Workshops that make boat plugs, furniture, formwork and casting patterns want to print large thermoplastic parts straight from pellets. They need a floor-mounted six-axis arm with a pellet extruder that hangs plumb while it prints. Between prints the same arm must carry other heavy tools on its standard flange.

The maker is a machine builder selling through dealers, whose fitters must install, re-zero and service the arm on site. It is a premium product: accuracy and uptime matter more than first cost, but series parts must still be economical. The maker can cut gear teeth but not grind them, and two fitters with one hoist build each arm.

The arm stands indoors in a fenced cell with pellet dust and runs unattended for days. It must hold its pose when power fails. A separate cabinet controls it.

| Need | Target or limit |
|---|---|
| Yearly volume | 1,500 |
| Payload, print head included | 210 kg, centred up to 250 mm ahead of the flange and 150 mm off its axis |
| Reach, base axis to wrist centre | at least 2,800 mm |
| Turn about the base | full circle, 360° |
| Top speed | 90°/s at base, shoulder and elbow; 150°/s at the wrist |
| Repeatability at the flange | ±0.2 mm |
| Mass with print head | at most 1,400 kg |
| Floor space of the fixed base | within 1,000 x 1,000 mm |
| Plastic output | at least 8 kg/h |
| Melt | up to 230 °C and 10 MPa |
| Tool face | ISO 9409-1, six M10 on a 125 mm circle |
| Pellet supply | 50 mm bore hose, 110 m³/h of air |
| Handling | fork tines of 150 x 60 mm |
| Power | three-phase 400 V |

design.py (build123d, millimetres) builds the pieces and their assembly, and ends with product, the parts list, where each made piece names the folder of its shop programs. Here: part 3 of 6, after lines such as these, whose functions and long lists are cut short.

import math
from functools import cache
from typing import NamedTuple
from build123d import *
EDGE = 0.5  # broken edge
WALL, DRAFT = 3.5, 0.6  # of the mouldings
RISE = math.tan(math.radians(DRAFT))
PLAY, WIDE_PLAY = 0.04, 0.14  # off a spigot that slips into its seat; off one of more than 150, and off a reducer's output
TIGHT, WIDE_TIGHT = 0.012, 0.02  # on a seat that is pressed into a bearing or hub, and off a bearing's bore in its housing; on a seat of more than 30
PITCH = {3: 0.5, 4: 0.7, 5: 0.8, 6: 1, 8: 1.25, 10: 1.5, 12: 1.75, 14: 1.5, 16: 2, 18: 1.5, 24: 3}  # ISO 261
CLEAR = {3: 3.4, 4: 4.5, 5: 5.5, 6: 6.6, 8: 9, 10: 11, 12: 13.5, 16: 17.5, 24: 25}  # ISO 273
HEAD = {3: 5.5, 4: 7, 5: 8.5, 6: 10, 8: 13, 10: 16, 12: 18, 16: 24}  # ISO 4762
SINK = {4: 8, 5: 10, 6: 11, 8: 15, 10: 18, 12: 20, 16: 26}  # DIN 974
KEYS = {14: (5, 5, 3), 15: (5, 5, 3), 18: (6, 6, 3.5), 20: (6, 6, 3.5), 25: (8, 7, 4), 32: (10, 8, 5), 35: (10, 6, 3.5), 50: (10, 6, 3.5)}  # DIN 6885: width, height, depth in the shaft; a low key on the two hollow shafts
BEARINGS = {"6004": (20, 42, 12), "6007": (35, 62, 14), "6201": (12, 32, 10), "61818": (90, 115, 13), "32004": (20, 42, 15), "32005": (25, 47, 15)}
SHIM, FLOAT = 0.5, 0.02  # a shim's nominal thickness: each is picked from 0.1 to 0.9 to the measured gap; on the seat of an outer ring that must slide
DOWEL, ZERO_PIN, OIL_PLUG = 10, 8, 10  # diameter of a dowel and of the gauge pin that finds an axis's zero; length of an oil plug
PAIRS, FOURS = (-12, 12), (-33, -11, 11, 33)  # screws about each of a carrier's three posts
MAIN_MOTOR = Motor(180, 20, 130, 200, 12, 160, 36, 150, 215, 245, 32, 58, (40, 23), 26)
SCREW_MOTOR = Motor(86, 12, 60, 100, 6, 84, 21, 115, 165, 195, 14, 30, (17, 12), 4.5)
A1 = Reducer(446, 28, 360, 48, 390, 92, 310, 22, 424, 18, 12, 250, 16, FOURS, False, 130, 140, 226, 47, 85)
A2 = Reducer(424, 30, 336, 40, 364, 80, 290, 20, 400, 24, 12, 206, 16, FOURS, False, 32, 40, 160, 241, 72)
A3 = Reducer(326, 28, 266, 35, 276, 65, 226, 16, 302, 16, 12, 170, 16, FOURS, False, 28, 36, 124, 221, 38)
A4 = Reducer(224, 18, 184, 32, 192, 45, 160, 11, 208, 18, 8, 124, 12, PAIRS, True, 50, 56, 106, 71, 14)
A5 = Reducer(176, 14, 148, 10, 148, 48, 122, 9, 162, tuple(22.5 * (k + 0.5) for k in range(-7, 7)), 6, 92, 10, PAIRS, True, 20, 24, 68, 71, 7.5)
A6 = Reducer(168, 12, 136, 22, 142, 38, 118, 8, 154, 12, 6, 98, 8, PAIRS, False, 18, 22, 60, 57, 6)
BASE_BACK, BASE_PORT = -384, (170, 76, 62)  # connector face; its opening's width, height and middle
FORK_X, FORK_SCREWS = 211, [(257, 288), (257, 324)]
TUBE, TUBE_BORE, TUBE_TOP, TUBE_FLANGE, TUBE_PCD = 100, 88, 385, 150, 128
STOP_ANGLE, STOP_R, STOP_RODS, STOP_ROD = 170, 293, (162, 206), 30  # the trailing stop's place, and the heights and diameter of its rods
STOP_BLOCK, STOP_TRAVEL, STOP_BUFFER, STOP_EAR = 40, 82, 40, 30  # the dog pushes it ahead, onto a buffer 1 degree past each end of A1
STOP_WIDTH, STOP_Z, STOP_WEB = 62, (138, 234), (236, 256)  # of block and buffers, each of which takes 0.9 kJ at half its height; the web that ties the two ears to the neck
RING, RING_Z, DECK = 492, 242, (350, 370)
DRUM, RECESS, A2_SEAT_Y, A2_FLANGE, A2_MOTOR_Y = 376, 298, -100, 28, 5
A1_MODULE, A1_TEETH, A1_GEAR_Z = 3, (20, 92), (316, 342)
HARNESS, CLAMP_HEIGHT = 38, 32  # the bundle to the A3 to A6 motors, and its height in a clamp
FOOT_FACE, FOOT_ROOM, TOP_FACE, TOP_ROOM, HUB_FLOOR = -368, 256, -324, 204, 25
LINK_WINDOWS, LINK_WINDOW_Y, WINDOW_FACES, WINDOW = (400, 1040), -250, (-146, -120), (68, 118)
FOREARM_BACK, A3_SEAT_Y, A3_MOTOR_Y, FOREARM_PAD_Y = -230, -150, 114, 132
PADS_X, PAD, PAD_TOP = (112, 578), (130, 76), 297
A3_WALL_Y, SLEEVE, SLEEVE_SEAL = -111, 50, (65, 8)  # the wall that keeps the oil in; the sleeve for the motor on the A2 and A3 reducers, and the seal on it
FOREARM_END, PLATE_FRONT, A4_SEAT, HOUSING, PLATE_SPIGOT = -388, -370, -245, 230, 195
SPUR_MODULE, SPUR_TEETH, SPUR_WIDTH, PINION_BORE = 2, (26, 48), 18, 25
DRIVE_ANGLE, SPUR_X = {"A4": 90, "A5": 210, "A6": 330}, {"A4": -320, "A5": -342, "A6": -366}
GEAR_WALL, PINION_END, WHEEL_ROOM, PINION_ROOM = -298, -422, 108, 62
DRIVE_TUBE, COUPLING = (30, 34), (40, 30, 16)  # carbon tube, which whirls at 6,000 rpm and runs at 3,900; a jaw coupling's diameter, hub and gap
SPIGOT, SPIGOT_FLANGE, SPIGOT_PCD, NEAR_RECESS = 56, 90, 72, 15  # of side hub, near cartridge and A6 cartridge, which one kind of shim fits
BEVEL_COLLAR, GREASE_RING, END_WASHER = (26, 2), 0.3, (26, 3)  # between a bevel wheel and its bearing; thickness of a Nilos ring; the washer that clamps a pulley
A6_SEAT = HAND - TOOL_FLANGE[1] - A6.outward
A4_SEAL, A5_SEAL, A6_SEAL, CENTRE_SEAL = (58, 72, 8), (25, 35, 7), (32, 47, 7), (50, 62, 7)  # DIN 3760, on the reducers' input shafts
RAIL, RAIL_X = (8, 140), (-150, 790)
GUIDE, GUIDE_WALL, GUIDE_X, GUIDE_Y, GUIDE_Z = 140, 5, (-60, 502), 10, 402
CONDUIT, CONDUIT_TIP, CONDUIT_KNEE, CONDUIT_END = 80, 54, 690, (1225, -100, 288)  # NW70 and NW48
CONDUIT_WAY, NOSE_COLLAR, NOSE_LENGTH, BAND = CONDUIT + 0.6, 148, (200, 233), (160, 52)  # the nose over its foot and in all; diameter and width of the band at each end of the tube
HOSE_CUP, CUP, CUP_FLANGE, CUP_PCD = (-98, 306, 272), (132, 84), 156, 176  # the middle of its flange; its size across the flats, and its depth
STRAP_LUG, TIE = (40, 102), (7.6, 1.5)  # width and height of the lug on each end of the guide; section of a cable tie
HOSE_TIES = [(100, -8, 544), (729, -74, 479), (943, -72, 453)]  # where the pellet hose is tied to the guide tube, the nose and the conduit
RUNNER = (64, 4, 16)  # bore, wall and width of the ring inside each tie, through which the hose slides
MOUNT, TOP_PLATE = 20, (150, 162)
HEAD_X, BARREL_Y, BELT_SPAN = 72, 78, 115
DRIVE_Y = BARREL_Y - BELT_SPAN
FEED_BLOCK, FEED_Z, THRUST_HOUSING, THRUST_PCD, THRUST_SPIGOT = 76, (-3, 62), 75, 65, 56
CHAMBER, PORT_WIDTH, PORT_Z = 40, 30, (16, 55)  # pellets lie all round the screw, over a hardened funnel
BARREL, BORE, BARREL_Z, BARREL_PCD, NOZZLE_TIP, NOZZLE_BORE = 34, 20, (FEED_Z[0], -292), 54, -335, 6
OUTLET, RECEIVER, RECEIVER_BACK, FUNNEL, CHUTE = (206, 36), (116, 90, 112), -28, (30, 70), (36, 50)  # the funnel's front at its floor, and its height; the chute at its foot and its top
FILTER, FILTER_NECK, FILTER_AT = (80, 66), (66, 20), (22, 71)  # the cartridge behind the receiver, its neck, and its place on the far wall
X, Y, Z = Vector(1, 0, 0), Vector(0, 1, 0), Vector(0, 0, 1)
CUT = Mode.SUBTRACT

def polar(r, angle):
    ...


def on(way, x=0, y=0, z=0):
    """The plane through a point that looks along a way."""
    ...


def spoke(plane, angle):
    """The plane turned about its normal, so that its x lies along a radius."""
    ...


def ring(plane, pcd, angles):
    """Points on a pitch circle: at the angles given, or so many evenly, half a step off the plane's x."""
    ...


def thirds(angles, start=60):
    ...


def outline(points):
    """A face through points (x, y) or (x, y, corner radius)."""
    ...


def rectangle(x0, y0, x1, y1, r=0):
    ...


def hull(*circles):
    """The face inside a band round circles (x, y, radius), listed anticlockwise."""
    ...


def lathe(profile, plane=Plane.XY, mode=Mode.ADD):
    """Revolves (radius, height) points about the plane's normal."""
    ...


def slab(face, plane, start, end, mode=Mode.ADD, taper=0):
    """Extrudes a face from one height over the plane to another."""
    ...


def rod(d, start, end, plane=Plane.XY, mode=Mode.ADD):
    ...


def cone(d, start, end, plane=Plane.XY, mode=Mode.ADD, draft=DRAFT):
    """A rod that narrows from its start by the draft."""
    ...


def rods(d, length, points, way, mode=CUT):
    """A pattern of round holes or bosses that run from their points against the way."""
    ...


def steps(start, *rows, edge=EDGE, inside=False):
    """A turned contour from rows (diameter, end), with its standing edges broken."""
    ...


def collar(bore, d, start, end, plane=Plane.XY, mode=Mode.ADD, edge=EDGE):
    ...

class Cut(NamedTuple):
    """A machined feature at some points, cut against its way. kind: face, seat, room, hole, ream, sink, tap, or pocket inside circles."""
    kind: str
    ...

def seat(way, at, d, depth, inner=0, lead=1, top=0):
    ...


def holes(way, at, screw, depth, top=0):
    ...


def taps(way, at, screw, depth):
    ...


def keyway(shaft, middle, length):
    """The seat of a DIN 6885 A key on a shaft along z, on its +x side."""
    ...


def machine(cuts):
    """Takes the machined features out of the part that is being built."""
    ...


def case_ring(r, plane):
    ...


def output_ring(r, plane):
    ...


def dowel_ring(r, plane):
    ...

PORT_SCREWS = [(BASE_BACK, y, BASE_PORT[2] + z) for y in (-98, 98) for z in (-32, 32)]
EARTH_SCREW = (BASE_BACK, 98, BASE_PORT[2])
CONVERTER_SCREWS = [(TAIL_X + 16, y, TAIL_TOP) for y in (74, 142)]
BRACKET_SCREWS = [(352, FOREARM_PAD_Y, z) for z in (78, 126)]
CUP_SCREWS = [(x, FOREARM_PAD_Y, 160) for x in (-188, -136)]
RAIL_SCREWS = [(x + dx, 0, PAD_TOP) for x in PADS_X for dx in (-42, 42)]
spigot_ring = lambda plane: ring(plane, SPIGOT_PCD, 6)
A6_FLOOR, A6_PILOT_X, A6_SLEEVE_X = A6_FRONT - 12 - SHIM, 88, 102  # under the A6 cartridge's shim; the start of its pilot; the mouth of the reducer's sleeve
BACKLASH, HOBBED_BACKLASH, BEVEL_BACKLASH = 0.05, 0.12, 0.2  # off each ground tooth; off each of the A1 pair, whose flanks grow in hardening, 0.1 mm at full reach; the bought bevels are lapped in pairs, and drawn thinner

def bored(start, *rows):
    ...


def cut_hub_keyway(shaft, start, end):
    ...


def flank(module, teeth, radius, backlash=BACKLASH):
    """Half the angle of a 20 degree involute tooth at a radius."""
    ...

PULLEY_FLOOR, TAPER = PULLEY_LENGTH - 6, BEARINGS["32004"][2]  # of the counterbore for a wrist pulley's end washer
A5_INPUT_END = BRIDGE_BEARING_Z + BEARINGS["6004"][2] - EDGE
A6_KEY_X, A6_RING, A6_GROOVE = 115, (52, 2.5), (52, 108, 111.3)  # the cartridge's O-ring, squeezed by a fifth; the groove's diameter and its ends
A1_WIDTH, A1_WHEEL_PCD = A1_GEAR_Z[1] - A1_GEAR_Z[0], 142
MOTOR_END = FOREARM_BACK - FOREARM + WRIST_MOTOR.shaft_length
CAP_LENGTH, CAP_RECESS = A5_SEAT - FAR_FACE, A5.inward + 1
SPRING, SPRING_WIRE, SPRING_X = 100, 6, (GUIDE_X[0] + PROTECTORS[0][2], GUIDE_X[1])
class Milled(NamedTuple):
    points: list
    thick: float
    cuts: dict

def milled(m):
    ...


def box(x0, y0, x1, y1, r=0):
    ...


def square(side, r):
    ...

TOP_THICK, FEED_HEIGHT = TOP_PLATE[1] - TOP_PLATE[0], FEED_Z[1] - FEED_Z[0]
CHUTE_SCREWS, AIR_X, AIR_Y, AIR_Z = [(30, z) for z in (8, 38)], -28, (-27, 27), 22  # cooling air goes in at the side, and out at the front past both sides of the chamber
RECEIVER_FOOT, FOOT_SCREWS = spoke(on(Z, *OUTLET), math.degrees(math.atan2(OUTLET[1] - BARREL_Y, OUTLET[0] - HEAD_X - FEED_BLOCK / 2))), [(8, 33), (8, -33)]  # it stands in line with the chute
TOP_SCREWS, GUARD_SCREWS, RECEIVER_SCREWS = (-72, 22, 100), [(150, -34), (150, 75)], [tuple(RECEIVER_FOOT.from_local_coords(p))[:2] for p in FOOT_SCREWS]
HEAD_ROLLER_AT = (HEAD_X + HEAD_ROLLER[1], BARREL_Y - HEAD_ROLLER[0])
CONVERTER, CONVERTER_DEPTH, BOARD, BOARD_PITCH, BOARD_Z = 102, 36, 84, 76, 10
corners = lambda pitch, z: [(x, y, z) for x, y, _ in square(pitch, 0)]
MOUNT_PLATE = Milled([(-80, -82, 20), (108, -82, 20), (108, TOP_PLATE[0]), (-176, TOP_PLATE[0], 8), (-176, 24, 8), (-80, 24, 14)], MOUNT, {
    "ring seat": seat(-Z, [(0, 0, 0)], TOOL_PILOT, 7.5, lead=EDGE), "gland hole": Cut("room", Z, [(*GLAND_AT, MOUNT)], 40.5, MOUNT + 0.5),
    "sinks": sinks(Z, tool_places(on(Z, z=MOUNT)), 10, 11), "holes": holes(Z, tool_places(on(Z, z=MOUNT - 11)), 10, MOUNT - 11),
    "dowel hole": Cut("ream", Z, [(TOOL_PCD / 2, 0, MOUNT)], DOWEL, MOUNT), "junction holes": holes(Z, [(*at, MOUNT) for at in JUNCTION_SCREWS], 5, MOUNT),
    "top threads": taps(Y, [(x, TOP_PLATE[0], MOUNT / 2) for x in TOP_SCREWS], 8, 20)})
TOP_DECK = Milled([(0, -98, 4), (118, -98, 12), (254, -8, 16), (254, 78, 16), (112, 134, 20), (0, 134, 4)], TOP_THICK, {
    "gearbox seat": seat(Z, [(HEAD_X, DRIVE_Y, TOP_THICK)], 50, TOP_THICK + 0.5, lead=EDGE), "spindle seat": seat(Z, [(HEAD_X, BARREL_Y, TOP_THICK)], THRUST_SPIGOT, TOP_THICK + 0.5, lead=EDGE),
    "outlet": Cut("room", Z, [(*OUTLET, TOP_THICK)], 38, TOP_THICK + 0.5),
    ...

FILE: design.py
FEED_CHAMBER = Milled(square(FEED_BLOCK, 4), FEED_HEIGHT, {
    "housing seat": seat(Z, [(0, 0, FEED_HEIGHT)], THRUST_SPIGOT, 3.5, lead=EDGE), "chamber": seat(Z, [(0, 0, FEED_HEIGHT - 3.5)], CHAMBER, FEED_HEIGHT - 3, lead=EDGE),
    "tie threads": taps(Z, ring(on(Z, z=FEED_HEIGHT), THRUST_PCD, 4), 5, 13),
    "barrel seat": seat(-Z, [(0, 0, 0)], CHAMBER, 1, CHAMBER - 2, EDGE), "barrel threads": taps(-Z, ring(on(Z), BARREL_PCD, 4), 6, 16),
    "pellet port": Cut("pocket", X, [(FEED_BLOCK / 2, 0, -FEED_Z[0])], 10, FEED_BLOCK / 2 - 10, circles=tuple(box(6 - PORT_WIDTH / 2, PORT_Z[0] + 6, PORT_WIDTH / 2 - 6, PORT_Z[1] - 6, 6))),
    "chute threads": taps(X, [(FEED_BLOCK / 2, y, z - FEED_Z[0]) for y, z in CHUTE_SCREWS], 5, 12),
    "air inlet": taps(Y, [(AIR_X, FEED_BLOCK / 2, AIR_Z - FEED_Z[0])], 8, 10)._replace(drilled=FEED_BLOCK / 2 - AIR_Y[0] + 3),
    "air outlets": Cut("hole", X, [(FEED_BLOCK / 2, y, AIR_Z - FEED_Z[0]) for y in AIR_Y], 6, FEED_BLOCK / 2 - AIR_X),
    "earth thread": taps(-Y, [(0, -FEED_BLOCK / 2, 40)], 6, 11)})
stop_bores = lambda top: [(0, z, top) for z in STOP_RODS]
TRAILING_STOP = Milled(box(-STOP_WIDTH / 2, STOP_Z[0], STOP_WIDTH / 2, RING_Z + 20, 3), STOP_BLOCK, {"bores": seat(Z, stop_bores(STOP_BLOCK), STOP_ROD + 0.3, STOP_BLOCK + 0.5)})
STOP_CUSHION = Milled(box(-STOP_WIDTH / 2, STOP_Z[0], STOP_WIDTH / 2, STOP_Z[1], 8), STOP_BUFFER, {"bores": Cut("room", Z, stop_bores(STOP_BUFFER), STOP_ROD - 0.4, STOP_BUFFER + 0.5)})  # polyurethane of 95 Shore A
CONVERTER_CASE = Milled(square(CONVERTER, 5), CONVERTER_DEPTH, {
    "pocket": Cut("pocket", Z, [(0, 0, CONVERTER_DEPTH)], 12, CONVERTER_DEPTH - 5, circles=tuple(square(CONVERTER - 29, 7))),
    "lid threads": taps(Z, corners(CONVERTER - 11, CONVERTER_DEPTH), 4, 10), "board threads": taps(-Z, corners(BOARD_PITCH, 0), 3, 6),
    "back threads": taps(-Z, corners(CONVERTER - 11, 0), 5, 10)})


def make_mount_plate():
    return milled(MOUNT_PLATE)


def make_top_plate():
    return milled(TOP_DECK)


def make_feed_block():
    return milled(FEED_CHAMBER)


def make_trailing_stop():
    return milled(TRAILING_STOP)


def make_stop_buffer():
    return milled(STOP_CUSHION)


def make_converter_box():
    return milled(CONVERTER_CASE)


# ================================================================ sheet pieces
class Leg(NamedTuple):
    """A flat of a sheet piece; y runs from the bend before it to the bend after it. bend: that one's angle, and its ends in x."""
    points: list
    holes: list = []
    windows: list = []
    bend: tuple = ()


class Sheet(NamedTuple):
    thick: float
    legs: list
    radius: float = 0
    cuts: dict = {}


def leg_length(leg):
    return max(p[1] for p in leg.points)


def leg_face(leg):
    plain = outline(leg.points) if len(leg.points) > 1 else Face(Wire.make_circle(leg.points[0][0] / 2))
    openings = [Pos(x, y) * Face(Wire.make_circle(d / 2)) for x, y, d in leg.holes] + [outline(w) for w in leg.windows]
    return plain.cut(*openings).face() if openings else plain

def folded(s):
    plane = Plane.XY
    with BuildPart() as p:
        for leg in s.legs:
            slab(leg_face(leg), plane, 0, s.thick)
            if leg.bend:
                angle, left, right = leg.bend
                edge = plane.from_local_coords((0, leg_length(leg)))
                hinge = Axis(edge + plane.z_dir * (s.thick + s.radius if angle > 0 else -s.radius), plane.x_dir * math.copysign(1, angle))
                revolve(Plane(edge, plane.x_dir, -plane.y_dir) * rectangle(left, 0, right, s.thick), hinge, abs(angle))
                plane = Plane(Vertex(edge).rotate(hinge, abs(angle)).center(), plane.x_dir, plane.z_dir.rotate(Axis((0, 0, 0), hinge.direction), abs(angle)))
        machine(s.cuts)
    return p.part


def rounded_off(width, length):
    return box(-width / 2, -length / 2, width / 2, length / 2, width / 2 - 0.5)


FORK_FOOT, FORK_SHEET, FORK_BEND = 285, 8, 10


def fork_frame(side):
    """A window for one tine of a fork lift, on a foot."""
    flip = lambda points: [(side * p[0], *p[1:]) for p in points]
    foot = FORK_FOOT - FORK_X - FORK_SHEET - FORK_BEND
    return Sheet(FORK_SHEET, [Leg(flip([(270, 0, 6), (322, 0), (366, 42), (366, foot), (270, foot)]), flip([(y, FORK_FOOT - x, CLEAR[12]) for x, y in FORK_SCREWS]), bend=(90, *sorted((side * 270, side * 366)))),
                              Leg(flip([(270, 0), (366, 0), (366, 10), (390, 26), (440, 26, 14), (440, 146, 14), (215, 146, 14), (215, 26, 14), (270, 26, 10)]), windows=[flip(box(238, 50, 417, 123, 12))])], FORK_BEND)


def hub_cover(room):
    return Sheet(3, [Leg([(room + 26, 0)], [(p.X, p.Y, CLEAR[6]) for p in ring(Plane.XY, room + 14, 4)])])


SOCKETS = {"Motor socket": ("24B", -27, (140, 43), (130, 35), (112, 35)), "Data socket": ("6B", 66, (43, 80), (32, 70), (35, 52))}  # size, place, flange, screws and cut-out
socket_screws = lambda pitch, y=0, z=0: [(y + sx * pitch[0] / 2, sy * pitch[1] / 2, z) for sx in (1, -1) for sy in (1, -1)]
RAIL_EARS, CLAMP_EAR = (GUIDE_X[0] - BAND[1] / 2, GUIDE_X[1] + BAND[1] / 2), 94
BOARD_PLUGS = [(x, y) for y in (28, -28) for x in (-28, 0, 28)] + [(0, 0)]
BOARD_HEADERS = BOARD_PLUGS[:6] + [(0, -10.5)]  # JST PH, one under each socket of the lid
RECEIVER_MIDDLE = RECEIVER_BACK + RECEIVER[0] / 2
LID_SCREWS, SENSOR_AT = [(sx * (RECEIVER[0] / 2 - 3), sy * (RECEIVER[1] / 2 - 3)) for sx in (1, -1) for sy in (1, -1)], (22, 20)
SHUTTER_SCREWS, GROMMET = [(x, -8) for x in (-20, 20)], (WINDOW[0] + 2, WINDOW[1] + 2)
CUP_SHEET, CUP_BEND, RESERVE_HOSE, SUPPLY_CONDUIT = 6, 8, 90, 40
CUP_EARS = [polar(CUP_PCD / 2, a) for a in (45, 135, 225, 315)]
CUP_LEG, CUP_AXIS = HOSE_CUP[0] - CUP_SHEET - CUP_BEND - CUP_SCREWS[0][0] + 20, (HOSE_CUP[2], HOSE_CUP[1] - FOREARM_PAD_Y - CUP_SHEET - CUP_BEND)

LEFT_FORK_FRAME, RIGHT_FORK_FRAME = fork_frame(1), fork_frame(-1)
FOOT_COVER, TOP_COVER = hub_cover(FOOT_ROOM), hub_cover(TOP_ROOM)
CONNECTOR_PLATE = Sheet(5, [Leg(box(-108, -48, 108, 48, 8), [(y, z - BASE_PORT[2], CLEAR[6]) for _, y, z in (*PORT_SCREWS, EARTH_SCREW)], [box(y - w / 2, -h / 2, y + w / 2, h / 2, 3) for _, y, *_, (w, h) in SOCKETS.values()])],
                        cuts={"socket threads": taps(Z, [p for _, y, _, pitch, _ in SOCKETS.values() for p in socket_screws(pitch, y, 5)], 4, 7)})
CONVERTER_Y, CONVERTER_Z = 108, 62
CONVERTER_EDGES = [CONVERTER_Y + side * CONVERTER / 2 for side in (-1, 1)]
CONVERTER_BRACKET = Sheet(4, [Leg([(CONVERTER_EDGES[0], 0, 4), (CONVERTER_EDGES[1], 0, 4), (CONVERTER_EDGES[1], 34), (CONVERTER_EDGES[0], 34)], [(y, 14, CLEAR[8]) for _, y, _ in CONVERTER_SCREWS], bend=(90, *CONVERTER_EDGES)),
                              Leg([(CONVERTER_EDGES[0], 0), (CONVERTER_EDGES[1], 0), *[(y, CONVERTER_Z + CONVERTER / 2 + 2, 5) for y in CONVERTER_EDGES[::-1]]], [(CONVERTER_Y + x, CONVERTER_Z + y, CLEAR[5]) for x, y, _ in corners(CONVERTER - 11, 0)])], 4)
CONVERTER_LID = Sheet(2, [Leg(square(CONVERTER, 5), [(x, y, CLEAR[4]) for x, y, _ in corners(CONVERTER - 11, 0)] + [(*at, 16.3) for at in BOARD_PLUGS])])
CONVERTER_GASKET = Sheet(2, [Leg(square(CONVERTER, 5), [(x, y, CLEAR[4]) for x, y, _ in corners(CONVERTER - 11, 0)], [square(CONVERTER - 15, 7)])])
rail_side = [(RAIL_X[0], RAIL[1] / 2, 10), *(p for x in RAIL_EARS for p in ((x - 40, RAIL[1] / 2), (x - 22, CLAMP_EAR + 14, 8), (x + 22, CLAMP_EAR + 14, 8), (x + 40, RAIL[1] / 2))), (RAIL_X[1], RAIL[1] / 2 - 20, 10)]
GUIDE_RAIL = Sheet(RAIL[0], [Leg([(x, -y, *r) for x, y, *r in rail_side] + rail_side[::-1], [(x, -GUIDE_Y, CLEAR[10]) for x, _, _ in RAIL_SCREWS], [box(230, -36, 440, 36, 20)])],
                   cuts={"clamp threads": taps(Z, [(x, side * CLAMP_EAR, RAIL[0]) for x in RAIL_EARS for side in (1, -1)], 8, RAIL[0] + 3)})
ELBOW_BRACKET = Sheet(4, [Leg([(-138, 10, 10), (-58, 10, 10), (0, 52), (0, 72), (-62, 72), (-62, 62), (-138, 42, 10)], [(-z, 378 - x, CLEAR[8]) for x, _, z in BRACKET_SCREWS], bend=(90, -62, 0)),
                          Leg([(-62, 0), (0, 0), (0, 14), (50, 52, 6), (38, 128), (-148, 128), (-148, 112, 6), (-62, 14)], [(-118, 112, 14)], bend=(-90, -148, 38)),
                          Leg([(-148, 0), (38, 0), (38, 16), (26, 200, 6), (-148, 16)], windows=[[(-84, 40, 8), (-8, 40, 8), (-8, 122, 8)]])], 4)
CUP_PLATE = box(*[middle + side * (CUP_EARS[0][0] + 10) for side in (-1, 1) for middle in CUP_AXIS], 10)
CUP_BRACKET = Sheet(CUP_SHEET, [Leg([(136, 0, 8), (186, 0, 8), (244, CUP_LEG - 16), (244, CUP_LEG), (136, CUP_LEG)], [(z, x - CUP_SCREWS[0][0] + 20, CLEAR[8]) for x, _, z in CUP_SCREWS], bend=(90, 136, 244)),
                                Leg([(136, 0), (244, 0), (244, 30, 10), (300, CUP_PLATE[0][1], 10), *CUP_PLATE[1:], (CUP_PLATE[0][0], 62, 20), (136, 26, 8)], [(*CUP_AXIS, RESERVE_HOSE + 1), *[(CUP_AXIS[0] + z, CUP_AXIS[1] + y, CLEAR[6]) for y, z in CUP_EARS]])], CUP_BEND)
RECEIVER_LID = Sheet(3, [Leg(box(-RECEIVER[0] / 2 - 3, -RECEIVER[1] / 2 - 3, RECEIVER[0] / 2 + 3, RECEIVER[1] / 2 + 3, 6), [(*at, CLEAR[4]) for at in LID_SCREWS] + [(*SENSOR_AT, 18.5)])])
VENT_SHUTTER = Sheet(3, [Leg(box(-27, -28, 27, 40, 4), windows=[box(x - 2.25, y - 2.25, x + 2.25, y + 8, 2) for x, y in SHUTTER_SCREWS] + [box(-11, y - 2, 11, y + 2, 1.9) for y in (-4, 8)])])  # slides up to shut
FILTER_PAD = Sheet(4, [Leg(box(-29, -47, 29, 47, 5))])  # stuck on round its edge, and peeled off to change it
FLANGE_SHIM = Sheet(SHIM, [Leg([(SPIGOT_FLANGE - 1, 0)], [(p.X, p.Y, CLEAR[6]) for p in spigot_ring(Plane.XY)] + [(0, 0, SPIGOT + 0.6)])])
grommet_half = [(GROMMET[0] / 2, 0.5), *rounded_off(*GROMMET)[2:], *[(x, y, r - 0.1) for x, y, r in rounded_off(HARNESS - 1, HARNESS - 1)[2:]][::-1], (HARNESS / 2 - 0.5, 0.5)]
HARNESS_GROMMET = Sheet(20, [Leg([*grommet_half[:3], *[(x, -y, *r) for x, y, *r in grommet_half[2::-1] + grommet_half[:2:-1]], *grommet_half[3:]])])  # slit, to open round the bundle that it grips


def make_left_fork_frame():
    return folded(LEFT_FORK_FRAME)


def make_right_fork_frame():
    return folded(RIGHT_FORK_FRAME)


def make_foot_cover():
    return folded(FOOT_COVER)


def make_top_cover():
    return folded(TOP_COVER)


def make_connector_plate():
    return folded(CONNECTOR_PLATE)


def make_converter_bracket():
    return folded(CONVERTER_BRACKET)


def make_converter_lid():
    return folded(CONVERTER_LID)


def make_converter_gasket():
    return folded(CONVERTER_GASKET)


def make_guide_rail():
    return folded(GUIDE_RAIL)


def make_elbow_bracket():
    return folded(ELBOW_BRACKET)


def make_cup_bracket():
    return folded(CUP_BRACKET)


def make_receiver_lid():
    return folded(RECEIVER_LID)


def make_vent_shutter():
    return folded(VENT_SHUTTER)


def make_harness_grommet():
    return folded(HARNESS_GROMMET)


def make_flange_shim():
    return folded(FLANGE_SHIM)


def make_filter_pad():
    return folded(FILTER_PAD)


# ================================================================ moulded pieces
GUIDE_FLOOR, GUIDE_EAR, SOCKET_LENGTH = PAD_TOP + RAIL[0] - GUIDE_Z, 4, 20


def arch(r, low, wall=0, spread=0):
    """The section of a hood: round over its axis, or over two that are spread apart, with flanks that lean out to the floor."""
    r, foot = r - wall, spread + r - wall + abs(low) * math.tan(math.radians(2.2))
    return outline([(-foot, low), (foot, low), (spread + r * 0.9623, r, r - 0.05), (-spread - r * 0.9623, r, r - 0.05)]) if spread else Face(Wire(
        [Edge.make_three_point_arc((r, 0), (0, r), (-r, 0)), *Wire.make_polygon([(-r, 0), (-foot, low), (foot, low), (r, 0)], close=False).edges()]))


def round_root(plane, d, r=WALL / 2):
    """Rounds the edge of a diameter that lies in a plane, where a socket stands on a wall."""
    fillet([e for e in edges().filter_by(GeomType.CIRCLE).filter_by(plane) if abs(e.radius - d / 2) < 0.5 and (e.arc_center - plane.origin).length < 0.1], r)


def leaning(section, start, end, floor, leans=(1, 1), blend=0):
    """Extrudes a section along x, between two ends that lean in from the floor by the draft, and rounds their edges but for the lowest."""
    solid = Solid.extrude(on(X, start - 5) * section, X * (end - start + 10))
    for x, way, lean in zip((start, end), (1, -1), leans):
        solid = solid.split(on(Vector(way, 0, -lean * RISE).normalized(), x, 0, floor))
    add(solid.fillet(blend, [e for end_face in solid.faces().sort_by(Axis.X)[::len(solid.faces()) - 1] for e in end_face.edges().sort_by(Axis.Z)[1:]]) if blend else solid)


def guide_hood(length, wall=0, past=0):
    """The band and its lug, from the end of the guide tube outward, and the hood beyond it; with a wall, the room inside."""
    (d, width), (lug, top), low = BAND, STRAP_LUG, GUIDE_FLOOR - past
    start, leans, blend = 0.75 * wall, (bool(wall), 1), wall / 2 or 3
    with BuildPart() as p:
        leaning(arch(d / 2, low, wall), start, width - wall, GUIDE_FLOOR, leans, blend)
        leaning(outline([(1.1 * wall - lug, 60), (lug - 1.1 * wall, 60), (lug / 2 - 0.65 * wall, top - wall, 6 - wall), (0.65 * wall - lug / 2, top - wall, 6 - wall)]), start, width - wall, GUIDE_FLOOR, leans, blend)
        if length:
            leaning(arch(NOSE_COLLAR / 2 + 1.5, low, wall), 20, length - start, GUIDE_FLOOR, (0, bool(wall)), wall / 2)
    return p.part


def guide_end(length=0):
    """Takes an end of the guide tube in a socket. It is open below, and stands on two ears."""
    middle, ear = BAND[1] / 2, CLAMP_EAR + 12
    with BuildPart() as p:
        add(guide_hood(length))
        slab(rectangle(middle - 20, -ear, middle + 20, ear, 3), Plane.XY, GUIDE_FLOOR, GUIDE_FLOOR + GUIDE_EAR, taper=1)
        for x in (middle - 17, middle + 14):
            leaning(outline([(3 - ear, GUIDE_FLOOR + 2), (ear - 3, GUIDE_FLOOR + 2), (78, GUIDE_FLOOR + 32), (-78, GUIDE_FLOOR + 32)]), x, x + 3, GUIDE_FLOOR)
        add(guide_hood(length, WALL, 1), mode=CUT)
        cone(GUIDE + 8, 0, SOCKET_LENGTH, on(-X))
        cone(GUIDE + 0.8, SOCKET_LENGTH, 0, on(-X), CUT)
        for d in (GUIDE + 8, GUIDE + 0.8):
            round_root(on(X), d)
        rods(CLEAR[8], GUIDE_EAR + 2, [(middle, side * CLAMP_EAR, GUIDE_FLOOR + GUIDE_EAR + 1) for side in (1, -1)], Z)
    return p.part


def make_guide_nose():
    foot, tip = NOSE_LENGTH
    with BuildPart() as p:
        add(guide_end(foot))
        cone(SPRING - 2 * SPRING_WIRE - 0.4, 0, 12, on(-X))  # centres the spring
        cone(CONDUIT_WAY, -6, 13, on(-X), CUT, -DRAFT)
        cone(NOSE_COLLAR + 0.4, foot, tip, on(X))
        cone(NOSE_COLLAR - 7.6, foot - 6, tip, on(X), CUT, -DRAFT)
    return p.part


def make_guide_clamp():
    with BuildPart() as p:
        add(guide_end())
        cone(CONDUIT_WAY, -6, 1, on(-X), CUT, -DRAFT)
        cone(CONDUIT_WAY + 2, BAND[1] - 8, BAND[1] + 1, on(X), CUT, -DRAFT)
    return p.part


CONDUIT_RUN = Vector(CONDUIT_END) - Vector(CONDUIT_KNEE, GUIDE_Y, GUIDE_Z)
CONDUIT_FRONT = on(CONDUIT_RUN.normalized(), CONDUIT_KNEE, GUIDE_Y, GUIDE_Z)


def hose_seat(hose, axis, d):
    """The plane of a tie, with its x toward the hose; the diameter that it goes round, and the hose's distance."""
    x, y, z = axis.to_local_coords(Vector(hose))
    return spoke(axis.offset(z), math.degrees(math.atan2(y, x))), d, math.hypot(x, y)


HOSE_SEATS = dict(zip(("Tube", "Nose", "Conduit"), map(hose_seat, HOSE_TIES, (*[on(X, 0, GUIDE_Y, GUIDE_Z)] * 2, CONDUIT_FRONT), (GUIDE, NOSE_COLLAR, CONDUIT))))


def hose_runner(name):
    """A smooth ring on a saddle, which the tie draws down. The hose slides through, so that the wrist draws what it needs from the loop behind the elbow."""
    (_, d, hose), (bore, wall, width) = HOSE_SEATS[name], RUNNER
    r, half, less = bore / 2, width / 2, RISE * width / 2
    waisted = lambda r, sign: [(0, -half), (r - sign * less, -half), (r, 0), (r - sign * less, half), (0, half)]
    with BuildPart() as p:
        lathe(waisted(d / 2 + WALL, 1))
        add(Solid.extrude(on(X) * outline([(-20, 0), (less - 20, -half), (20 - less, -half), (20, 0), (20 - less, half), (less - 20, half)]), X * d), mode=Mode.INTERSECT)
        for y in (-13, 13):
            slab(outline([(y - 1.6, 0), (y - 1.6 + less, -half), (y + 1.6 - less, -half), (y + 1.6, 0), (y + 1.6 - less, half), (y - 1.6 + less, half)]), on(X), d / 2 - 8, hose)
        lathe(waisted(r + wall, 1), on(Z, hose))
        lathe(waisted(d / 2, -1), mode=CUT)
        lathe([(0, -half), (r + 1.5, -half), (r + 0.2, -4), (r, 0), (r + 0.2, 4), (r + 1.5, half), (0, half)], on(Z, hose), CUT)
    return p.part


def make_tube_runner():
    return hose_runner("Tube")


def make_nose_runner():
    return hose_runner("Nose")


def make_conduit_runner():
    return hose_runner("Conduit")


def cup_body(wall, past=0):
    (flats, depth), eight = CUP, lambda across, r: outline([(*polar(across / 2 / math.cos(math.pi / 8), 45 * k + 22.5), r) for k in range(8)])
    rows = ((-past, flats + 10 + past / 4, 22), (depth - 18 - 0.4 * wall, flats, 20), (depth - wall, flats - 36 + 1.2 * wall, 14))
    return Solid.make_loft([(Plane.XY.offset(z) * eight(across - 2 * wall, r - wall)).outer_wire() for z, across, r in rows], ruled=True)


def cup_notch():
    return Solid.extrude(on(-X, -30) * outline([(-17, 1), (-14, -39, 13), (14, -39, 13), (17, 1)]), -X * 60)


def make_hose_cup():
    """Takes the end of the reserve loop between six ribs; the lines leave through a notch in its side."""
    with BuildPart() as ribs:
        for k in range(6):
            plane = spoke(Plane.XY, 60 * k + 30)
            slab(outline([(-0.7, 4), (0.7, 4), (1.5, CUP[1]), (-1.5, CUP[1])]), Plane(plane.origin, plane.y_dir, plane.x_dir), 30, CUP[0])
        cone(RESERVE_HOSE + 2.6, 0, CUP[1], mode=CUT)
        add(cup_body(WALL / 2), mode=Mode.INTERSECT)
    with BuildPart() as p:
        add(cup_body(0))
        cone(CUP_FLANGE, 0, 4, draft=1)
        for x, y in CUP_EARS:
            slab(hull((0.7 * x, 0.7 * y, 16), (x, y, 10)), Plane.XY, 0, 4, taper=3)
        fillet(min(p.faces().filter_by_position(Axis.Z, 4, 4), key=lambda face: -face.area).inner_wires()[0].edges(), WALL / 2)
        add(cup_body(WALL, 1), mode=CUT)
        add(ribs.part)
        fillet([e for e in p.edges(Select.NEW) if e.length > 0.7 * CUP[1]], 1)
        add(cup_notch(), mode=CUT)
        rods(CLEAR[6], 6, [(x, y, 5) for x, y in CUP_EARS], Z)
    return p.part


HOLDER_PITCH, HOLDER_Z, HOLDER_EAR = 52, 32, 4


def holder_body(wall, past=0):
    with BuildPart() as p:
        leaning(Pos(0, HOLDER_Z) * arch(27, -HOLDER_Z - past, wall, HOLDER_PITCH / 2), wall - 11, 11 - wall, 0)
    return p.part


def make_conduit_holder():
    with BuildPart() as p:
        add(holder_body(0))
        slab(rectangle(-31, -16, 31, 16, 8), Plane.XY, 0, HOLDER_EAR, taper=1)
        add(holder_body(3, 1), mode=CUT)
        for y in (-1, 1):
            cone(SUPPLY_CONDUIT + 1.2, 12, -12, on(X, 0, y * HOLDER_PITCH / 2, HOLDER_Z), CUT)
        rods(CLEAR[8], 6, [(x, 0, 5) for x in (-20, 20)], Z)
    return p.part


GUARD_HEIGHT = 36


def guard_body(wall, past=0):
    with BuildPart() as p:
        slab(hull((HEAD_X, DRIVE_Y, 54.5 - wall), (*HEAD_ROLLER_AT, 36 - wall), (HEAD_X, BARREL_Y, 54.5 - wall)), Plane.XY, -past, GUARD_HEIGHT - wall, taper=1)
        fillet(p.edges().group_by(Axis.Z)[-1], 5 - wall)
    return p.part


def make_belt_guard():
    with BuildPart() as p:
        add(guard_body(0))
        for x, y in GUARD_SCREWS:
            slab(hull((x - 16, y, 8), (x, y, 8)), Plane.XY, 0, 4, taper=2)
        add(guard_body(3, 1), mode=CUT)
        rods(CLEAR[5], 6, [(x, y, 5) for x, y in GUARD_SCREWS], Z)
    return p.part


CHUTE_LOW, CHUTE_HIGH, CHUTE_FLANGE, CHUTE_TIP = Vector(HEAD_X + FEED_BLOCK / 2, BARREL_Y, PORT_Z[0] + 20), Vector(*OUTLET, TOP_PLATE[0]), 3, 32
CHUTE_AXIS = Plane(CHUTE_LOW, RECEIVER_FOOT.y_dir.cross(CHUTE_HIGH - CHUTE_LOW), CHUTE_HIGH - CHUTE_LOW)  # the piece lies along its z
CHUTE_FOOT, CHUTE_TOP = (Plane(CHUTE_AXIS.location.inverse() * plane.location) for plane in (on(X, CHUTE_LOW.X, BARREL_Y), RECEIVER_FOOT.offset(CHUTE_HIGH.Z)))
CHUTE_CUTS = {"foot holes": holes(-CHUTE_FOOT.z_dir, [CHUTE_FOOT.from_local_coords(p) for p in CHUTE_SCREWS], 5, CHUTE_FLANGE + 1, 1),
              "air hole": Cut("hole", -CHUTE_FOOT.z_dir, [CHUTE_FOOT.from_local_coords((AIR_Y[1], AIR_Z))], 7, CHUTE_FLANGE + 1, top=1),
              "top holes": holes(CHUTE_TOP.z_dir, [CHUTE_TOP.from_local_coords(p) for p in FOOT_SCREWS], 5, CHUTE_FLANGE + 1, 1)}


def chute_cone(wall):
    length, (foot, top) = (CHUTE_HIGH - CHUTE_LOW).length, CHUTE
    radius = lambda s: (foot + (top - foot) * s / length) / 2 - wall
    return Solid.make_cone(radius(-45), radius(length + 45), length + 90, Plane.XY.offset(-45))


def chute_moulding():
    """A tapered tube with a flange under the top plate, and half a flange on the feed block."""
    with BuildPart() as foot:
        slab(outline([(-9, FEED_Z[0] + 1), (37, FEED_Z[0] + 4, 6), (37, FEED_Z[1] - 4, 12), (-9, FEED_Z[1] + 8)]), CHUTE_FOOT, 0, CHUTE_FLANGE)
        split(bisect_by=on(Y))
    with BuildPart() as top:
        slab(outline([(-48, 0), (-36, -42, 16), (32, -42, 16), (44, 0), (32, 42, 16), (-36, 42, 16)]), CHUTE_TOP, -CHUTE_FLANGE - 0.4, 0)
        for side in (1, -1):
            split(bisect_by=Plane(CHUTE_TOP.offset(-CHUTE_FLANGE - 0.35).origin, CHUTE_TOP.x_dir, CHUTE_TOP.z_dir - Y * side * RISE))
    with BuildPart() as p:
        add(chute_cone(0))
        split(bisect_by=CHUTE_FOOT)
        split(bisect_by=CHUTE_TOP, keep=Keep.BOTTOM)
        add([foot.part, top.part])
        split(bisect_by=on(-X, CHUTE_TIP))
        add(chute_cone(3), mode=CUT)
    return p.part


def make_chute():
    with BuildPart() as p:
        add(chute_moulding())
        machine(CHUTE_CUTS)
    return p.part


PELLET_HOSE, RECEIVER_WALL, INLET, SHUTTER_FRAME = 56, 3, (-5, 68, 28), 10  # the inlet's place on the back wall, and its length


def receiver_wall(way, offset, u, z):
    """A place on one of the receiver's walls, which lean out by the draft; x runs along the wall, y up it."""
    along = Z.cross(way)
    return Plane(way * (offset - RISE * (RECEIVER[2] - z)) + along * u + Z * z, along, way - Z * RISE)


INLET_PLANE, FILTER_PLANE = receiver_wall(-X, -RECEIVER_BACK, -INLET[0], INLET[1]), receiver_wall(-Y, RECEIVER[1] / 2, *FILTER_AT)
PAD_PLANE, SHUTTER_PLANE = receiver_wall(Y, RECEIVER[1] / 2, -18, 63), receiver_wall(X, RECEIVER_BACK + RECEIVER[0], 0, 92)


def receiver_body(wall, past=0):
    """A deep funnel, whose front sweeps down to the outlet, under a short rim."""
    (length, width, height), (toe, knee) = RECEIVER, FUNNEL

    def section(z):
        rest, drop = max(1 - z / knee, 0), RECEIVER_BACK + length - toe
        less = wall + RISE * (height - z)
        front = RECEIVER_BACK + length - less - drop * rest ** 2 - wall * (math.hypot(1, 2 * drop * rest / knee) - 1)
        return (Plane.XY.offset(z) * rectangle(RECEIVER_BACK + less, less - width / 2, front, width / 2 - less, 14 - wall)).outer_wire()

    with BuildPart() as p:
        add(Solid.make_loft([section(wall + (knee - wall) * k / 6) for k in range(7)]))
        add(Solid.make_loft([section(knee), section(height + past)], ruled=True))
        fillet(p.faces().sort_by(Axis.Z)[0].edges(), 4.5 - wall)
    return p.part


def make_receiver():
    """Takes pellets and conveying air from the hose, which enters off the middle; beside the jet the sensor stops the conveyor before the heap reaches the inlet.
    The air leaves by a sieve into the filter cartridge, at 0.5 m/s through its cloth; the felt over the small sieve on the other side then bears under 2 kPa."""
    wall, (neck, grip) = RECEIVER_WALL, FILTER_NECK
    with BuildPart() as p:
        add(receiver_body(0))
        for x, y in LID_SCREWS:
            cone(8.6, 0, 16, on(-Z, RECEIVER_MIDDLE + x, y, RECEIVER[2]))
        cone(PELLET_HOSE - 6, -1, INLET[2], INLET_PLANE, draft=2 * DRAFT)
        cone(neck + 0.08, -1, grip, FILTER_PLANE, draft=2 * DRAFT)
        slab(rectangle(-16, -17, 16, 15, 4), SHUTTER_PLANE, -1, SHUTTER_FRAME, taper=2 * DRAFT)
        for x, y in SHUTTER_SCREWS:
            slab(hull((0.7 * x, y, 4.3), (x, y, 4.3)), SHUTTER_PLANE, -1, SHUTTER_FRAME, taper=2 * DRAFT)
        add(receiver_body(wall, 1), mode=CUT)
        for x, y in FOOT_SCREWS:
            cone(9.4, 1, 20, on(Z, x, y))
            slab(rectangle(x - 1.2, y, x + 1.2, math.copysign(RECEIVER[1] / 2 - 2.5, y)), Plane.XY, 1, 18, taper=1)
        rod(36, -1, wall + 1, mode=CUT)
        cone(PELLET_HOSE - 11.6, INLET[2], -wall - 1, INLET_PLANE, CUT, 2 * DRAFT)
        cone(neck - 5.4, grip, 0, FILTER_PLANE, CUT, 2 * DRAFT)
        for plane, d in ((INLET_PLANE, PELLET_HOSE - 6), (FILTER_PLANE, neck), (FILTER_PLANE, neck - 6)):
            round_root(plane, d, wall / 2)
        slab(rectangle(-13.5, -14.5, 13.5, 12.5, 2), SHUTTER_PLANE, SHUTTER_FRAME, 0, CUT, taper=2 * DRAFT)
        rods(3.3, 15, [(RECEIVER_MIDDLE + x, y, RECEIVER[2]) for x, y in LID_SCREWS], Z)
        rods(3.3, SHUTTER_FRAME + 1, [SHUTTER_PLANE.from_local_coords((*at, SHUTTER_FRAME)) for at in SHUTTER_SCREWS], SHUTTER_PLANE.z_dir)
        rods(3.9, 18, [(*at, 0) for at in FOOT_SCREWS], -Z)
        for k in range(-5, 6):  # too narrow for a pellet
            reach = math.sqrt((neck / 2 - 4.5) ** 2 - (5 * k) ** 2) - 1
            slab(rectangle(5 * k - 1.2, -reach, 5 * k + 1.2, reach), FILTER_PLANE, -wall - 0.5, 0.5, CUT)
        for k in range(-4, 5):
            slab(rectangle(5 * k - 1.2, -18, 5 * k + 1.2, 38), PAD_PLANE, -wall - 0.5, 0.5, CUT)
        for y in (-10, 2):
            slab(rectangle(-11, y - 1.2, 11, y + 1.2), SHUTTER_PLANE, -wall - 0.5, 0.5, CUT)
    return p.part


def make_converter_board():
    with BuildPart() as p:
        slab(outline(square(BOARD, 3)), Plane.XY, 0, 1.6)
        rods(3.2, 2, corners(BOARD_PITCH, 1.8), Z)
    return p.part


# ================================================================ bought parts
def thread(male, d, pitch, start, end):
    return {"male": male, "d": d, "pitch": pitch, "from": list(start), "to": list(end)}


def tapped(points, way, d, depth):
    return [thread(False, d, PITCH[d], Vector(p), Vector(p) - way * depth) for p in points]


def make_screw(d, length):
    tip = min(0.6, 0.12 * d)
    with BuildPart() as p:
        lathe([(0, -length), (d / 2 - tip, -length), (d / 2, tip - length), (d / 2, 0), (HEAD[d] / 2, 0), (HEAD[d] / 2, 0.9 * d), (HEAD[d] / 2 - 0.09 * d, d), (0, d)])
        slab(outline([polar(0.48 * d, a) for a in range(0, 360, 60)]), Plane.XY, 0.45 * d, d, CUT)
    return p.part


def make_tapping_screw(d, length):
    with BuildPart() as p:
        lathe([(0, -length), (0.1 * d, -length), (d / 2, 0.8 * d - length), (d / 2, 0), (0.95 * d, 0), (0.95 * d, 0.48 * d), (0.62 * d, 0.83 * d), (0, 0.83 * d)])
        for a, b in ((0.5, 0.1), (0.1, 0.5)):
            slab(rectangle(-a * d, -b * d, a * d, b * d), Plane.XY, 0.38 * d, d, CUT)
    return p.part


def make_set_screw():
    with BuildPart() as p:
        lathe([(0, -6), (1.9, -6), (2.5, -5.4), (2.5, 0), (0, 0)])
        slab(outline([polar(1.45, a) for a in range(0, 360, 60)]), Plane.XY, -2.3, 0, CUT)
    return p.part


def make_oil_plug(d):
    with BuildPart() as p:
        lathe([(0, -OIL_PLUG), *steps(-OIL_PLUG, (d, 0), edge=1), (0, 0)])
        slab(outline([polar(0.27 * d, a) for a in range(0, 360, 60)]), Plane.XY, -5, 0, CUT)
    return p.part


def make_round_nut(d, outside, height):
    r = outside / 2
    with BuildPart() as p:
        lathe([(d / 2, 0), (r - 3, 0), (r, 2), (r, height), (d / 2, height)])
        for angle in range(0, 360, 90):
            slab(rectangle(r - 2, -2.5, r + 1, 2.5), spoke(Plane.XY, angle), 0, height, CUT)
    return p.part


def make_pipe_clamp(bore, height):
    """Stands on its stud; what it holds runs along x."""
    with BuildPart() as p:
        rod(bore + 9, -10, 10, on(X, z=height))
        slab(rectangle(-bore / 2 - 14, height - 4, bore / 2 + 14, height + 4, 2), on(X), -8, 8)
        slab(outline([polar(7.5, a) for a in range(0, 360, 60)]), Plane.XY, 0, height)
        rod(8, -10, 0)
        rod(bore, -11, 11, on(X, z=height), CUT)
    return p.part


def make_nut(d, flats, height):
    corner = flats / math.sqrt(3)
    with BuildPart() as p:
        slab(outline([polar(corner, a) for a in range(0, 360, 60)]), Plane.XY, 0, height)
        lathe([(d / 2, 0), (flats / 2 - 0.1, 0), (corner + 0.1, height / 9), (corner + 0.1, height * 8 / 9), (flats / 2 - 0.1, height), (d / 2, height)], mode=Mode.INTERSECT)
    return p.part


def make_lock_nut():
    with BuildPart() as p:
        add(make_nut(6, 10, 5.2))
        lathe([(3, 5.2), (4.7, 5.2), (4, 7), (3, 7)])
    return p.part


def make_o_ring(bore, cord):
    with BuildPart() as p:
        Torus((bore + cord) / 2, cord / 2)
    return p.part


def make_earth_lug():
    with BuildPart() as p:
        slab(hull((0, 0, 6), (12, 0, 3.5)), Plane.XY, 0, 1.5)
        rod(8, 10, 24, on(X, z=4.2))
        rod(6.4, 0, 2, mode=CUT)
        rod(6, 14, 24, on(X, z=4.2), CUT)
    return p.part


def make_ring(bore, d, length, edge=0):
    with BuildPart() as p:
        collar(bore, d, 0, length, edge=edge)
    return p.part


def make_pin(d, length):
    with BuildPart() as p:
        lathe([(0, 0), *steps(0, (d, length), edge=d / 10), (0, length)])
    return p.part


def make_diamond_pin(d, length):
    """A head that keeps two lands, toward x; a groove; and the shank, p6, that is pressed in."""
    with BuildPart() as p:
        lathe([(0, 0), *steps(0, (d - 0.02, length / 2 - 1), (d - 2.5, length / 2 + 0.5), (d + 0.02, length)), (0, length)])
        for side in (1, -1):
            slab(outline([(-0.75 * d, 0), (0, side * 0.4 * d), (0.75 * d, 0), (d, side * d), (-d, side * d)]), Plane.XY, -1, length / 2 - 1, CUT)
    return p.part


def make_key(shaft, length):
    width, height, depth = KEYS[shaft]
    with BuildPart() as p:
        slab(hull((0, (width - length) / 2, width / 2 - 0.02), (0, (length - width) / 2, width / 2 - 0.02)), on(X), shaft / 2 - depth, shaft / 2 - depth + height)
    return p.part


def make_bearing_ring(size, outer):
    bore, d, width = BEARINGS[size]
    land, section = bore / 2 + 0.16 * (d - bore) + 0.05 * outer, (d - bore) / 2
    race = [(land, 0), (land, 0.25 * width), (land + 0.4 * section, 0.35 * width), (land + 0.4 * section, 0.65 * width), (land, 0.75 * width), (land, width)]
    with BuildPart() as p:
        lathe(race + (steps(0, (d, width)) if outer else bored(0, (bore, width)))[::-1])
    return p.part


def make_grease_ring():
    """Clamped on a 32004's cone; its rim runs on the cup."""
    section = [(10.05, 0), (14, 0), (15.5, 1), (19.3, 1), (20.3, 0.05)]
    with BuildPart() as p:
        lathe(section + [(r, z + GREASE_RING) for r, z in section[::-1]])
    return p.part


def make_shaft_seal(bore, d, width):
    with BuildPart() as p:
        lip = (d - bore) / 8
        lathe([(bore / 2 + lip, 0), (d / 2 - EDGE, 0), (d / 2, EDGE), (d / 2, width), (d / 2 - lip, width), (d / 2 - lip, width / 4), (bore / 2 + 2 * lip, width / 4), (bore / 2 + lip, width * 0.9), (bore / 2 - lip / 2, width * 0.7)])  # the lip is drawn as it is before it is fitted
    return p.part


def cut_keyway(shaft, middle, length):
    machine({"keyway": keyway(shaft, middle, length)})


# ---------------------------------------------------------------- servomotors: flange at z = 0, shaft toward -z, sockets toward -x
def motor_key(m):
    length = {32: 36, 20: 22, 14: 16}[m.shaft]
    return 4 + length / 2 - m.shaft_length, length


def motor_inside(m):
    """Journal, bearing's outside, bearing's width, stator's outside and bore, and the two bearings' places."""
    width = round(m.body / 10)
    return m.shaft + 3, round(m.body * 0.42), width, round(m.body * 0.84), round(m.body * 0.5), (m.plate - width + 4, m.stator_end - width)


def motor_sockets(m):
    return [(d, on(-X, -m.body / 2, side * m.sockets[0] / 2, m.stator_end - back)) for d, side, back in zip(m.sockets, (1, -1), (60, 15))]


def eight_sided(side, corner, r):
    return outline([(*tuple(Vector(side / 2, way * (side / 2 - corner)).rotate(Axis.Z, 90 * k))[:2], r) for k in range(4) for way in (-1, 1)])


def make_motor_housing(m):
    journal, seat_d, width, stator, _, (front, back) = motor_inside(m)
    cap = m.body * 0.41
    with BuildPart() as p:
        slab(eight_sided(m.flange, m.flange * 0.08, 3), Plane.XY, 0, m.plate)
        lathe([(0, -3), *steps(-3, (m.pilot - PLAY, 1)), (0, 1)])
        slab(eight_sided(m.body, m.corner, 4), Plane.XY, m.plate, m.stator_end - 2)
        slab(eight_sided(m.body - 8, m.corner, 4), Plane.XY, m.stator_end - 2, m.stator_end + 3)
        slab(eight_sided(m.body - 4, m.corner + 2, 4), Plane.XY, m.stator_end + 3, m.brake_end)
        lathe([(0, m.brake_end), (cap + 2, m.brake_end), (cap, m.length - 2, 8), (13, m.length - 2), (12, m.length), (0, m.length)])
        if m is SCREW_MOTOR:  # cooling ribs on the three sides without sockets
            for angle in (-90, 0, 90):
                for y in (-12, -4, 4, 12):
                    slab(rectangle(m.body / 2 - 2, y - 1.5, m.body, y + 1.5), spoke(Plane.XY, angle), m.plate + 4, m.stator_end - 2, CUT)
        for d, socket in motor_sockets(m):
            rod(d, -6, 18, socket)
        lathe([(0, -4), (journal / 2 + 0.5, -4), (journal / 2 + 0.5, front), (seat_d / 2, front), (seat_d / 2, front + width), (stator / 2, front + width), (stator / 2, back), (seat_d / 2, back), (seat_d / 2, back + width),
               (seat_d / 2 - 3, back + width), (seat_d / 2 - 3, back + width + 5), (cap - 2, back + width + 5), (cap - 2, m.brake_end - 8), (24, m.brake_end - 8), (24, m.length - 8), (0, m.length - 8)], mode=CUT)
        rods(CLEAR[m.screw], m.plate, ring(on(Z, z=m.plate), m.pcd, 4), Z)
    return p.part


def make_motor_stator(m):
    _, _, width, d, bore, (front, back) = motor_inside(m)
    low, high, head = front + width + 2, back - 2, m.body / 9
    with BuildPart() as p:
        lathe([(bore / 2 + 3, low, 3), (d / 2 - 5, low, 3), (d / 2 - 5, low + head), (d / 2, low + head), (d / 2, high - head), (d / 2 - 5, high - head), (d / 2 - 5, high, 3), (bore / 2 + 3, high, 3),
               (bore / 2 + 3, high - head), (bore / 2, high - head), (bore / 2, low + head), (bore / 2 + 3, low + head)])
    return p.part


def make_motor_rotor(m):
    journal, _, width, _, bore, (front, back) = motor_inside(m)
    head = m.body / 9 + 2
    rows = [(m.shaft - PLAY, -3), (journal, front + width), (journal + 6, front + width + head), (bore - 2, back - head), (journal + 6, back), (journal, m.stator_end + 10),
            (m.body * 0.6, m.stator_end + 15), (journal - 5, m.brake_end), (27, m.length - 12)]  # magnets, brake disc, resolver's rotor
    with BuildPart() as p:
        lathe([(0, -m.shaft_length), *steps(-m.shaft_length, *rows), (0, m.length - 12)])
        cut_keyway(m.shaft, *motor_key(m))
    return p.part


def make_motor_bearing(m):
    journal, d, width, *_ = motor_inside(m)
    return make_ring(journal + PLAY, d, width, EDGE)


def make_motor_brake(m):
    with BuildPart() as p:
        collar(m.shaft + 6, m.body * 0.82 - 4, m.stator_end + 15.3, m.brake_end - 8)
    return p.part


def make_motor_resolver(m):
    with BuildPart() as p:
        collar(27.6, 48, m.brake_end, m.length - 8)
    return p.part


def make_plug(d):
    nut = d / 2 + (4 if d > 20 else 2)
    with BuildPart() as p:
        lathe([(d / 2, 4), (nut, 4), (nut, 22), (d / 2 + 1, 24), (d / 2 + 1, 38), (d / 3, 46), (0, 46), (0, 18), (d / 2, 18)])
    return p.part


def plug_thread(male, d, plane=Plane.XY):
    return thread(male, d, 1.5 if d > 30 else 1, plane.offset(4).origin, plane.offset(18).origin)


def make_panel_socket():
    with BuildPart() as p:
        lathe([(0, -9), (8, -9), (8, 0), (10, 0), (10, 3), (6, 3), (6, 18), (0, 18)])
    return p.part

# ---------------------------------------------------------------- drive shafts of the wrist: the hub with its jaws toward +z, the shaft with jaws at both ends
def jaws(start, *angles):
    """Arms of a jaw coupling, each a twelfth of the ring."""
    for angle in thirds(angles, 0):
        revolve(Plane.XZ.rotated((0, 0, angle - 14.9)) * rectangle(11, start, COUPLING[0] / 2, start + COUPLING[2] - 1), Axis.Z, 29.8)


def make_coupling_hub():
    with BuildPart() as p:
        collar(20, COUPLING[0], -COUPLING[1], 0)
        cut_hub_keyway(20, -COUPLING[1], 0)
        jaws(0, 0)
        rod(5, 0, COUPLING[0], on(Y, z=-COUPLING[1] / 2), CUT)
    return p.part


def make_spider():
    with BuildPart() as p:
        collar(10, 21.9, 0.5, COUPLING[2] - 0.5, edge=0)
        for angle in thirds((30, 90), 0):
            revolve(Plane.XZ.rotated((0, 0, angle - 15)) * rectangle(10, 0.5, COUPLING[0] / 2 - 0.2, COUPLING[2] - 0.5), Axis.Z, 30)
    return p.part


def make_drive_shaft():
    start, end = MOTOR_END + COUPLING[2], PINION_END - COUPLING[2]
    with BuildPart() as p:
        lathe(steps(start, (COUPLING[0], start + 12), (DRIVE_TUBE[1], end - 12), (COUPLING[0], end)) + bored(start, (20, start + 30), (DRIVE_TUBE[0], end - 30), (20, end))[::-1])
        jaws(start - COUPLING[2] + 1, 60)
        jaws(end, 60)
    return p.part


# ---------------------------------------------------------------- cycloidal reducers: the case's seat at z = 0, the motor's side toward +z
def stack(r):
    """From the output face inward: the seal's end, the first bearing's end, the discs' start and end, the second bearing's end, the hold flange's end."""
    total = r.inward + r.outward
    return [round(share * total - r.outward) for share in (0.2, 0.34, 0.38, 0.64, 0.8, 0.86)]


def crank_sizes(r):
    return round(0.11 * r.carrier), round(0.14 * r.carrier), 1


def posts(r, more=0):
    pairs = [ring(Plane.XY, r.out_pcd if r.through else r.crank_circle + 8, [a + b for b in PAIRS]) for a in thirds([0])]
    return [hull(*[(p.X, p.Y, (r.out_screw / 2 + 3 if r.through else 0.06 * r.carrier) + more) for p in pair]) for pair in pairs]


def through_screw(r):
    return 5 * round((stack(r)[5] + r.outward + 9) / 5)


def make_reducer_case(r):
    _, _, start, end, *_ = stack(r)
    bore, low, play = r.carrier + r.race, 6 - r.outward, WIDE_PLAY if r.pilot > 150 else PLAY
    with BuildPart() as p:
        lathe(steps(low, (r.body - play, -r.plate), (r.flange, 0), (r.pilot - play, r.inward), edge=1) + steps(low, (bore, stack(r)[1]), (r.carrier + 2, end + 1), (bore, r.inward), inside=True)[::-1])
        rods(CLEAR[r.case_screw], r.plate, case_ring(r, Plane.XY), Z)
    return p.part


def make_reducer_carrier(r):
    seal, _, start, end, bearing, top = stack(r)
    low, land, journal = -r.outward, r.carrier - r.race, crank_sizes(r)[0]
    with BuildPart() as p:
        lathe([(0, low), *steps(low, (r.carrier - WIDE_PLAY, seal), (land - PLAY, start)), (0, start)])
        lathe([(0, end), *steps(end, (land - PLAY, bearing), (land + r.race / 2, top)), (0, top)])
        for post in posts(r):
            slab(post, Plane.XY, start, end)
        rod(r.shaft + 0.1, low if r in (A1, A4) else end, top, mode=CUT)
        if r is A4:
            rod(BEARINGS["6007"][1] - TIGHT, low, low + BEARINGS["6007"][2], mode=CUT)
            rod(CENTRE_SEAL[1], low + 16, low + 16 + CENTRE_SEAL[2], mode=CUT)
        rods(journal + 0.1, top - start + 5, ring(on(Z, z=top), r.crank_circle, thirds([0], 0)), Z)
        rods(DOWEL, 10, dowel_ring(r, on(Z, z=low)), -Z)
        if r.through:
            rods(CLEAR[r.out_screw], top - low, output_ring(r, on(Z, z=top)), Z)
            rods(SINK[r.out_screw], top - low - through_screw(r) + 14, output_ring(r, on(Z, z=top)), Z)
        else:
            rods(r.out_screw, 1.75 * r.out_screw + 2, output_ring(r, on(Z, z=low)), -Z)
    return p.part


def make_main_bearing(r):
    seal, end, *_ = stack(r)
    return make_ring(r.carrier - r.race, r.carrier + r.race, end - seal, EDGE)


def make_output_seal(r):
    return make_shaft_seal(r.carrier, r.carrier + r.race, stack(r)[0] + r.outward - 7)


def make_cycloid_disc(r):
    _, _, start, end, *_ = stack(r)
    thick = (end - start) / 2 - 0.7
    with BuildPart() as p:
        collar(r.gear + 4, r.carrier - 0.4, 0, thick, edge=0)  # lobes left off
        rods(crank_sizes(r)[1] + 0.1, thick, ring(on(Z, z=thick), r.crank_circle, thirds([0], 0)), Z)
        for post in posts(r, 1.5):
            slab(post, Plane.XY, 0, thick, CUT)
    return p.part


def make_crankshaft(r):
    _, _, start, end, _, top = stack(r)
    journal, cam, throw = crank_sizes(r)
    with BuildPart() as p:
        rod(journal, start - 5, top + 1)
        rod(cam, start + 0.1, (start + end) / 2 - 0.1, on(Z, throw))
        rod(cam, (start + end) / 2 + 0.1, end - 0.1, on(Z, -throw))
        rod(r.crank_circle - r.gear - 0.4, top + 0.5, r.inward - 0.5)
    return p.part


def motor_sleeve(r, motor_z):
    end = motor_z - MAIN_MOTOR.shaft_length
    return [(r.shaft, r.inward + 2 if r is A3 else end - 6), (SLEEVE, motor_z - 6)], end - 1


def make_reducer_input(r):
    _, _, _, end, _, top = stack(r)
    hollow = {A1: TUBE + 6, A4: 38}.get(r, 0)
    start = 16 - r.outward if hollow else end - 6
    rows = [(r.shaft, end - 6)] * bool(hollow) + [(r.gear, end - 0.1), (r.shaft, top + 0.1), (r.gear, r.inward)]
    if r is A1:
        rows += [(r.shaft, A1_GEAR_Z[0] - RING_Z - 16), (164, A1_GEAR_Z[0] - RING_Z), (120 - PLAY, A1_GEAR_Z[0] - RING_Z + 12)]
    elif r in (A2, A3):
        sleeve, floor = motor_sleeve(r, A2_MOTOR_Y - A2_SEAT_Y if r is A2 else A3_MOTOR_Y - A3_SEAT_Y)
        rows += sleeve
    elif r is A4:
        rows += [(A4_SEAL[0], A4_SEAT - SPUR_X["A4"] - SPUR_WIDTH), (r.shaft - PLAY, A4_SEAT - SPUR_X["A4"])]
    elif r is A5:
        rows += [(A5_SEAL[0], CAP_LENGTH - 12), (20 + TIGHT, CAP_LENGTH), (20 - PLAY, CAP_LENGTH + A5_INPUT_END)]
    else:
        rows += [(r.gear + 1, r.inward + 1), (A6_SEAL[0], A6_SEAT - A6_SLEEVE_X)]
        floor = A6_SEAT - A6_KEY_X - 13
    (d, tip), socket = rows[-1], {A2: MAIN_MOTOR.shaft, A3: MAIN_MOTOR.shaft, A6: 18}.get(r)
    lead_in = [(d / 2, tip - 3), (d / 2 - 1.2, tip)] if socket else [(d / 2, tip)]  # for the seal's lip
    with BuildPart() as p:
        lathe([(hollow / 2, start), *steps(start, *rows, edge=0)[:-1], *lead_in, (hollow / 2, tip)])
        if r is A1:
            rods(8, 16, ring(on(Z, z=A1_GEAR_Z[0] - RING_Z), A1_WHEEL_PCD, 6), Z)
        elif socket:
            lathe([(0, floor), (socket / 2, floor), (socket / 2, tip - EDGE), (socket / 2 + EDGE, tip), (0, tip)], mode=CUT)
            cut_hub_keyway(socket, floor, tip)
        else:
            cut_keyway(round(d), CAP_LENGTH + PULLEY_FLOOR / 2 if r is A5 else tip - 9, 16)
        if r is A5:
            rod(6, tip - 15, tip, mode=CUT)
    return p.part


# ---------------------------------------------------------------- bevel gears, pulleys, belts
def make_bevel_gear(module, teeth, face_width, bore, back):
    """A straight mitre gear with its apex at the origin."""
    pitch, s = module * teeth / 2, math.sqrt(0.5)
    toe, depth = 1 - face_width * s / pitch, 1.25 * module
    cone = lambda height, k=1: ((pitch + height * s) * k, (pitch - height * s) * k)
    virtual = teeth / s
    half_gap = lambda h: 180 / teeth - flank(module, virtual, pitch / s + h, BEVEL_BACKLASH) / s + 0.25
    section = [Vector(*polar(cone(h)[0], 180 / teeth + side * half_gap(h)), cone(h)[1]) for side in (1, -1) for h in (-depth, -module / 2, 0, module / 2, 1.2 * module)[::side]]
    gap = Solid.make_loft([Wire.make_polygon([p * k for p in section]) for k in (toe - 0.06, 1.06)], ruled=True)
    hub = bore / 2 + 9
    with BuildPart() as p:
        lathe([(bore / 2 + 4, back - 20), cone(-depth - 1, toe), cone(module, toe), cone(module), cone(-depth - 2), (hub, cone(-depth - 2)[1] + 1), (hub, back), *bored(back - 20, (bore, back))[::-1]])
        add([gap.rotate(Axis.Z, 360 * k / teeth) for k in range(teeth)], mode=CUT)
        cut_hub_keyway(bore, 0, back)
    return p.part


def pulley_d(pitch, teeth, width, less):
    return pitch * teeth / math.pi - less
